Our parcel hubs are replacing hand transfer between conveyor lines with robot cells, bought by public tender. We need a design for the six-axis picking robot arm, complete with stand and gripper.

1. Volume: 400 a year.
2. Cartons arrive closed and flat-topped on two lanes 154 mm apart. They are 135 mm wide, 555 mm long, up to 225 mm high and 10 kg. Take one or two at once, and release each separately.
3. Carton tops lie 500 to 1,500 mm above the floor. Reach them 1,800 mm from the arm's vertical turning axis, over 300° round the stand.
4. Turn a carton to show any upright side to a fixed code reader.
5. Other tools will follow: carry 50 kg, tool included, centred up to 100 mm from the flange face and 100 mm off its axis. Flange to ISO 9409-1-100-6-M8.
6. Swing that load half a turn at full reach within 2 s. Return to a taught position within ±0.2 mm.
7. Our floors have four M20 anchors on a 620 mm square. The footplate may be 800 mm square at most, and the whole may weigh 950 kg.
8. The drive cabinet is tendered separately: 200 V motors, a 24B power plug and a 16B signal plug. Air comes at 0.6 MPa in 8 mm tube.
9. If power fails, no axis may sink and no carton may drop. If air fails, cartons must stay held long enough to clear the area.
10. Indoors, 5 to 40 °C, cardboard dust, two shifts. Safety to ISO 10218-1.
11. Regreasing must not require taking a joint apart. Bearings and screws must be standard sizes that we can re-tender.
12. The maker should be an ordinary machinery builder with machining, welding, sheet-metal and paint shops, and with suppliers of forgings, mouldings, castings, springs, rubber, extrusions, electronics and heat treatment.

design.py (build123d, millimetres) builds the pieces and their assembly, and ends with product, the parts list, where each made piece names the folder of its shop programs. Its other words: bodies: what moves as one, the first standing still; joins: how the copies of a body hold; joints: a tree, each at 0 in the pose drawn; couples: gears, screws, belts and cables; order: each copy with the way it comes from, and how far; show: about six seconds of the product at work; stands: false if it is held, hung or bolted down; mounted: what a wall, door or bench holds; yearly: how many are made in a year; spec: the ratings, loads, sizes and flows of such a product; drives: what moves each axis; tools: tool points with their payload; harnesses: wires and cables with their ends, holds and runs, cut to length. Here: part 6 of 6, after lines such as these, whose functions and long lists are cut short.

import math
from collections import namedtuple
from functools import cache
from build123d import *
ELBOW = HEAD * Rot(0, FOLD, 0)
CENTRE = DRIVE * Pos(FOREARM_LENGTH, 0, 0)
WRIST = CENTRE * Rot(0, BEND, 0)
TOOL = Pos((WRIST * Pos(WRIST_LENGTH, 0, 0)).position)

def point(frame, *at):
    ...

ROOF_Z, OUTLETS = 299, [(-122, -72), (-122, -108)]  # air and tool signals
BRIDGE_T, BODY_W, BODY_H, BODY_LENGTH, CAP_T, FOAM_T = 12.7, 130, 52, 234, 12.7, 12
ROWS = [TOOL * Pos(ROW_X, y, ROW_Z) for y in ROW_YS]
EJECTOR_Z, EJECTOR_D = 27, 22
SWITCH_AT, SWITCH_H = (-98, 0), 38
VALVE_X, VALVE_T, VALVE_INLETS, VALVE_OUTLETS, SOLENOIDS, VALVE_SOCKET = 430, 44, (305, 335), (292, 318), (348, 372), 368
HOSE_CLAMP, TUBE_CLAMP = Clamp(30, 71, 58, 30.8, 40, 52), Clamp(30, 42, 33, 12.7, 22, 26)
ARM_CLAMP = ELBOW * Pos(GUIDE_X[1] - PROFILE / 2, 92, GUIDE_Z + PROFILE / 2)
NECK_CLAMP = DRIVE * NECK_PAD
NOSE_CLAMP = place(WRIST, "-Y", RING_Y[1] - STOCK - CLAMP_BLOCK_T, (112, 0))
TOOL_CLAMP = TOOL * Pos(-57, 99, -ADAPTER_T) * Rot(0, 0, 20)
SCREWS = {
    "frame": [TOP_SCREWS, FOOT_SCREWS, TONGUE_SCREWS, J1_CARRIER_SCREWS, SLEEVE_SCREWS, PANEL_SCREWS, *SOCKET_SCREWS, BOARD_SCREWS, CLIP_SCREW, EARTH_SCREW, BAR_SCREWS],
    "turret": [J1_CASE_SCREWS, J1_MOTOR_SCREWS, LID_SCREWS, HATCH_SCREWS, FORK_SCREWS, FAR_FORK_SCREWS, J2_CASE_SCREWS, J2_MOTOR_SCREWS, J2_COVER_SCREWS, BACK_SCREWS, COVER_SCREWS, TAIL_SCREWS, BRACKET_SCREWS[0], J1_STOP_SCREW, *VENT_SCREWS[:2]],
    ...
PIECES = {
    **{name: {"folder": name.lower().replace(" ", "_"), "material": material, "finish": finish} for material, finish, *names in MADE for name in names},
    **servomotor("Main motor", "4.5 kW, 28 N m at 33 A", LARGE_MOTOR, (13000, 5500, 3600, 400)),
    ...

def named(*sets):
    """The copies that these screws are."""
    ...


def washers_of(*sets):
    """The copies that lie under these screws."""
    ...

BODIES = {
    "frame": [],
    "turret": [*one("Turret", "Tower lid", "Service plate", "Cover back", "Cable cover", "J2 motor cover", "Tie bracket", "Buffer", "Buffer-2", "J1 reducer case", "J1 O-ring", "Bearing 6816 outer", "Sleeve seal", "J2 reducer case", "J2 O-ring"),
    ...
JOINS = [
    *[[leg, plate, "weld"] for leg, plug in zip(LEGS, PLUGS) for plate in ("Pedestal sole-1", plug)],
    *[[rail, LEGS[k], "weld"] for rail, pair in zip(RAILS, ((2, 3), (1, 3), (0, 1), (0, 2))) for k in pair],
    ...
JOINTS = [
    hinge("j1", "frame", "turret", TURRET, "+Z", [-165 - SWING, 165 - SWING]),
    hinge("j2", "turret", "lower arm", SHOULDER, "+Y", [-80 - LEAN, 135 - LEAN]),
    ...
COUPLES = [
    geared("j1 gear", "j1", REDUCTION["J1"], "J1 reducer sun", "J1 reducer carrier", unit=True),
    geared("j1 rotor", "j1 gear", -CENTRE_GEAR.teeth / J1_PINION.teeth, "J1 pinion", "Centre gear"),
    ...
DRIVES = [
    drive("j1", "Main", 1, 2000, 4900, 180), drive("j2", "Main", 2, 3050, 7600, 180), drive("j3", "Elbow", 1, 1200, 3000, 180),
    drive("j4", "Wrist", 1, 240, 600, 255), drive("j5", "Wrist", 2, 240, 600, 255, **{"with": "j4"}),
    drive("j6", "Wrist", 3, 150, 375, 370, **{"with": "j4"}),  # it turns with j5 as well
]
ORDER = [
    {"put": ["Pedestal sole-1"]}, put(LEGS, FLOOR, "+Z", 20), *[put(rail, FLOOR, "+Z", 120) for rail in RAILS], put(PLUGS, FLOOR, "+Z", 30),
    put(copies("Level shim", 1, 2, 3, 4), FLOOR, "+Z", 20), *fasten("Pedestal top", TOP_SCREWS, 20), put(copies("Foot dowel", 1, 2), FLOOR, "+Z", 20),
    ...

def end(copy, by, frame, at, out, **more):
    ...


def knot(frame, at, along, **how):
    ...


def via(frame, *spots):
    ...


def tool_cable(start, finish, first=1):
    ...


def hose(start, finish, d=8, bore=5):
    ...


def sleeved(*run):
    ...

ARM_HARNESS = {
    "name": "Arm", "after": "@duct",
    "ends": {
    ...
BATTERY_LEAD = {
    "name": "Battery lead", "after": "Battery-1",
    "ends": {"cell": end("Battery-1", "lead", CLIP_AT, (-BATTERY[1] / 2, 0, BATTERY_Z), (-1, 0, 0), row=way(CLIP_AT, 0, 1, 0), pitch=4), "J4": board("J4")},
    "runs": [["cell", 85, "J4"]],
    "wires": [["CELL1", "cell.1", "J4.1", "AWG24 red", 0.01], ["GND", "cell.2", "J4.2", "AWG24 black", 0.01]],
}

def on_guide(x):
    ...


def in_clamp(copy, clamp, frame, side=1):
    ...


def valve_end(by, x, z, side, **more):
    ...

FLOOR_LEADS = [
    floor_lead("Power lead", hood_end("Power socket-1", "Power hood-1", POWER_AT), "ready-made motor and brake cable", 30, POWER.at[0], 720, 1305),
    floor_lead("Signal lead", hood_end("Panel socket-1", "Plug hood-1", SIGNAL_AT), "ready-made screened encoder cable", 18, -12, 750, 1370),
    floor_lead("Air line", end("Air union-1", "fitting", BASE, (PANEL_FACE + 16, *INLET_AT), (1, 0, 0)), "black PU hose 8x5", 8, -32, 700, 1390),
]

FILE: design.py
SUPPLY_LOOP = {
    "name": "Guide loop",
    "ends": {"air": end("Air union-2", "fitting", ELBOW, (*OUTLETS[0], ROOF_Z + 16), (0, 0, 1)), "signals": end("Tool socket-1", "M12 8", ELBOW, (*OUTLETS[1], ROOF_Z + 16), (0, 0, 1)),
             "valve air": valve_end("fitting", -47, VALVE_INLETS[0], -1), "valve": valve_end("M12 8", -31, VALVE_SOCKET, -1)},
    "holds": {"pair": knot(ELBOW, (-195, -88, 400), (-1, 0, -0.2)), "rear": on_guide(-250), "middle": on_guide(-40), "front": on_guide(218), "part": knot(ELBOW, (250, -18, 403), (1, 0.2, 0))},
    "runs": [["air", 125, "pair"], ["signals", 100, "pair"],
             sleeved("pair", 470, *via(ELBOW, (-300, -90, 350), (-400, -70, 350), (-400, -35, 410)), "rear", 215, "middle", 263, "front", 33, "part"),
             ["part", 200, *via(ELBOW, (285, 14, 385), (315, 22, 325)), "valve air"], ["part", 130, "valve"]],
    "cables": [hose("air", "valve air"), tool_cable("signals", "valve")],
}
# One loop for each wrist axis: that of J4 winds round the forearm
# The slack for the full turns stands out beside forearm and flange, and bends below its rated radius far out in J4 and J6
GRIPPER_LOOP = {
    "name": "Gripper loop",
    "ends": {name: plug for k, row in enumerate(ROWS, 1) for name, plug in {
        f"outlet {k}": valve_end("fitting", 46, VALVE_OUTLETS[k - 1], 1), f"input {k}": valve_end("M8 4", 84, SOLENOIDS[k - 1], 1, keyed=f"labelled row {k}"),
        f"ejector {k}": end(f"Ejector-{k}", "fitting", row, (-BODY_LENGTH / 2 - CAP_T - 16, 0, EJECTOR_Z), (-1, 0, 0)),
        f"switch {k}": end(f"Vacuum switch-{k}", "M8 4", row, (*SWITCH_AT, BODY_H + SWITCH_H), (0, 0, 1), keyed=f"labelled row {k}")}.items()},
    "holds": {"gather": knot(ELBOW, (592, 84, 414), (1, 0.25, 0.2)), "guide": in_clamp("Hose clamp-1", HOSE_CLAMP, ARM_CLAMP), "neck": in_clamp("Hose clamp-2", HOSE_CLAMP, NECK_CLAMP),
              "nose": in_clamp("Tube clamp-1", TUBE_CLAMP, NOSE_CLAMP), "gripper": in_clamp("Tube clamp-2", TUBE_CLAMP, TOOL_CLAMP, -1), "fan": knot(TOOL_CLAMP, (-45, 0, 24), (-1, 0, 0.3))},
    "runs": [
        ["outlet 1", 200, "gather"], ["outlet 2", 180, "gather"], ["input 1", 120, "gather"], ["input 2", 105, "gather"],
        {"via": ["gather", 74, "guide", 1350, *via(ELBOW, (800, 40, 415), (970, -105, 420), (1100, -305, 370), (1030, -370, 285)), *via(NECK_CLAMP, (-130, 0, 70)), "neck"], "cover": "conduit 23"},
        sleeved("neck", 515, *via(NECK_CLAMP, (70, 0, 45)), *via(CENTRE, (-170, -75, 105), (-80, -135, 60)), *via(WRIST, (30, -115, 0)), "nose",
                780, *via(TOOL, (100, 80, 12), (90, 170, 30), (20, 250, 70), (-80, 250, 90), (-90, 190, 70), (-10, 175, 25), (10, 130, 4)), "gripper", 46, "fan"),
        *[["fan", 260, *via(row, (-120, side * 50, 120), (-190, side * 20, 70)), f"ejector {k}"] for k, row, side in zip((1, 2), ROWS, (1, -1))],
        *[["fan", 168, *via(row, (-100, side * 45, 150)), f"switch {k}"] for k, row, side in zip((1, 2), ROWS, (1, -1))],
    ],
    "cables": [cable for k in (1, 2) for cable in (hose(f"outlet {k}", f"ejector {k}", 6, 4), {"kind": "4x0.14 robot cable", "d": 4, "from": f"input {k}", "to": f"switch {k}",
               "cores": [["+24V", "1", "1", "brown", 0.05], [f"VALVE{k}", "2", "2", "white", 0.1], ["0V", "3", "3", "blue", 0.15], [f"SWITCH{k}", "4", "4", "black", 0.01]]})],
}
HARNESSES = [ARM_HARNESS, BATTERY_LEAD, *FLOOR_LEADS, SUPPLY_LOOP, GRIPPER_LOOP]

SHOW = [
    {"move": {"j2": -16, "j3": -10, "j5": 26}, "seconds": 1},
    {"move": {"j1": 60, "j3": -30, "j4": 40, "j5": 10, "j6": 50}, "seconds": 1.1},
    {"move": {"j1": 170, "j3": -10, "j4": 0, "j5": 26, "j6": 90}, "seconds": 1.4},
    {"move": {"j2": 14, "j3": -8, "j5": -6}, "seconds": 1},
    {"move": {"j1": 0, "j2": -16, "j3": -10, "j5": 26, "j6": 0}, "seconds": 1.6},
    {"move": {"j2": 0, "j3": 0, "j5": 0}, "seconds": 0.8},
]

product = {
    "name": "Six-axis picking robot arm",
    "yearly": 400,
    "pieces": PIECES,
    "bodies": {name: members + named(*SCREWS.get(name, [])) + washers_of(*SCREWS.get(name, [])) for name, members in BODIES.items()},
    "joins": JOINS,
    "joints": JOINTS,
    "couples": COUPLES,
    "drives": DRIVES,
    "tools": [{"on": "Tool flange-1", "at": point(TOOL, 0, 0, 0), "payload_kg": 50}],
    "order": ORDER,
    "harnesses": HARNESSES,
    "show": SHOW,
    "stands": False,
    "mounted": ["Pedestal sole-1"],
    "spec": {
        "grams": 640000 + 190000 + 16000,  # the arm; the pedestal, and the gripper with its hose guide, by estimate
        "volts": 200,
        "mates": [["Tool flange-1", "PCD 100"]],
        "flows": [{"of": "air", "in": point(row, 0, 0, 1 - FOAM_T), "out": point(row, BODY_LENGTH / 2 + CAP_T - 1, 0, EJECTOR_Z)} for row in ROWS],
    },
}
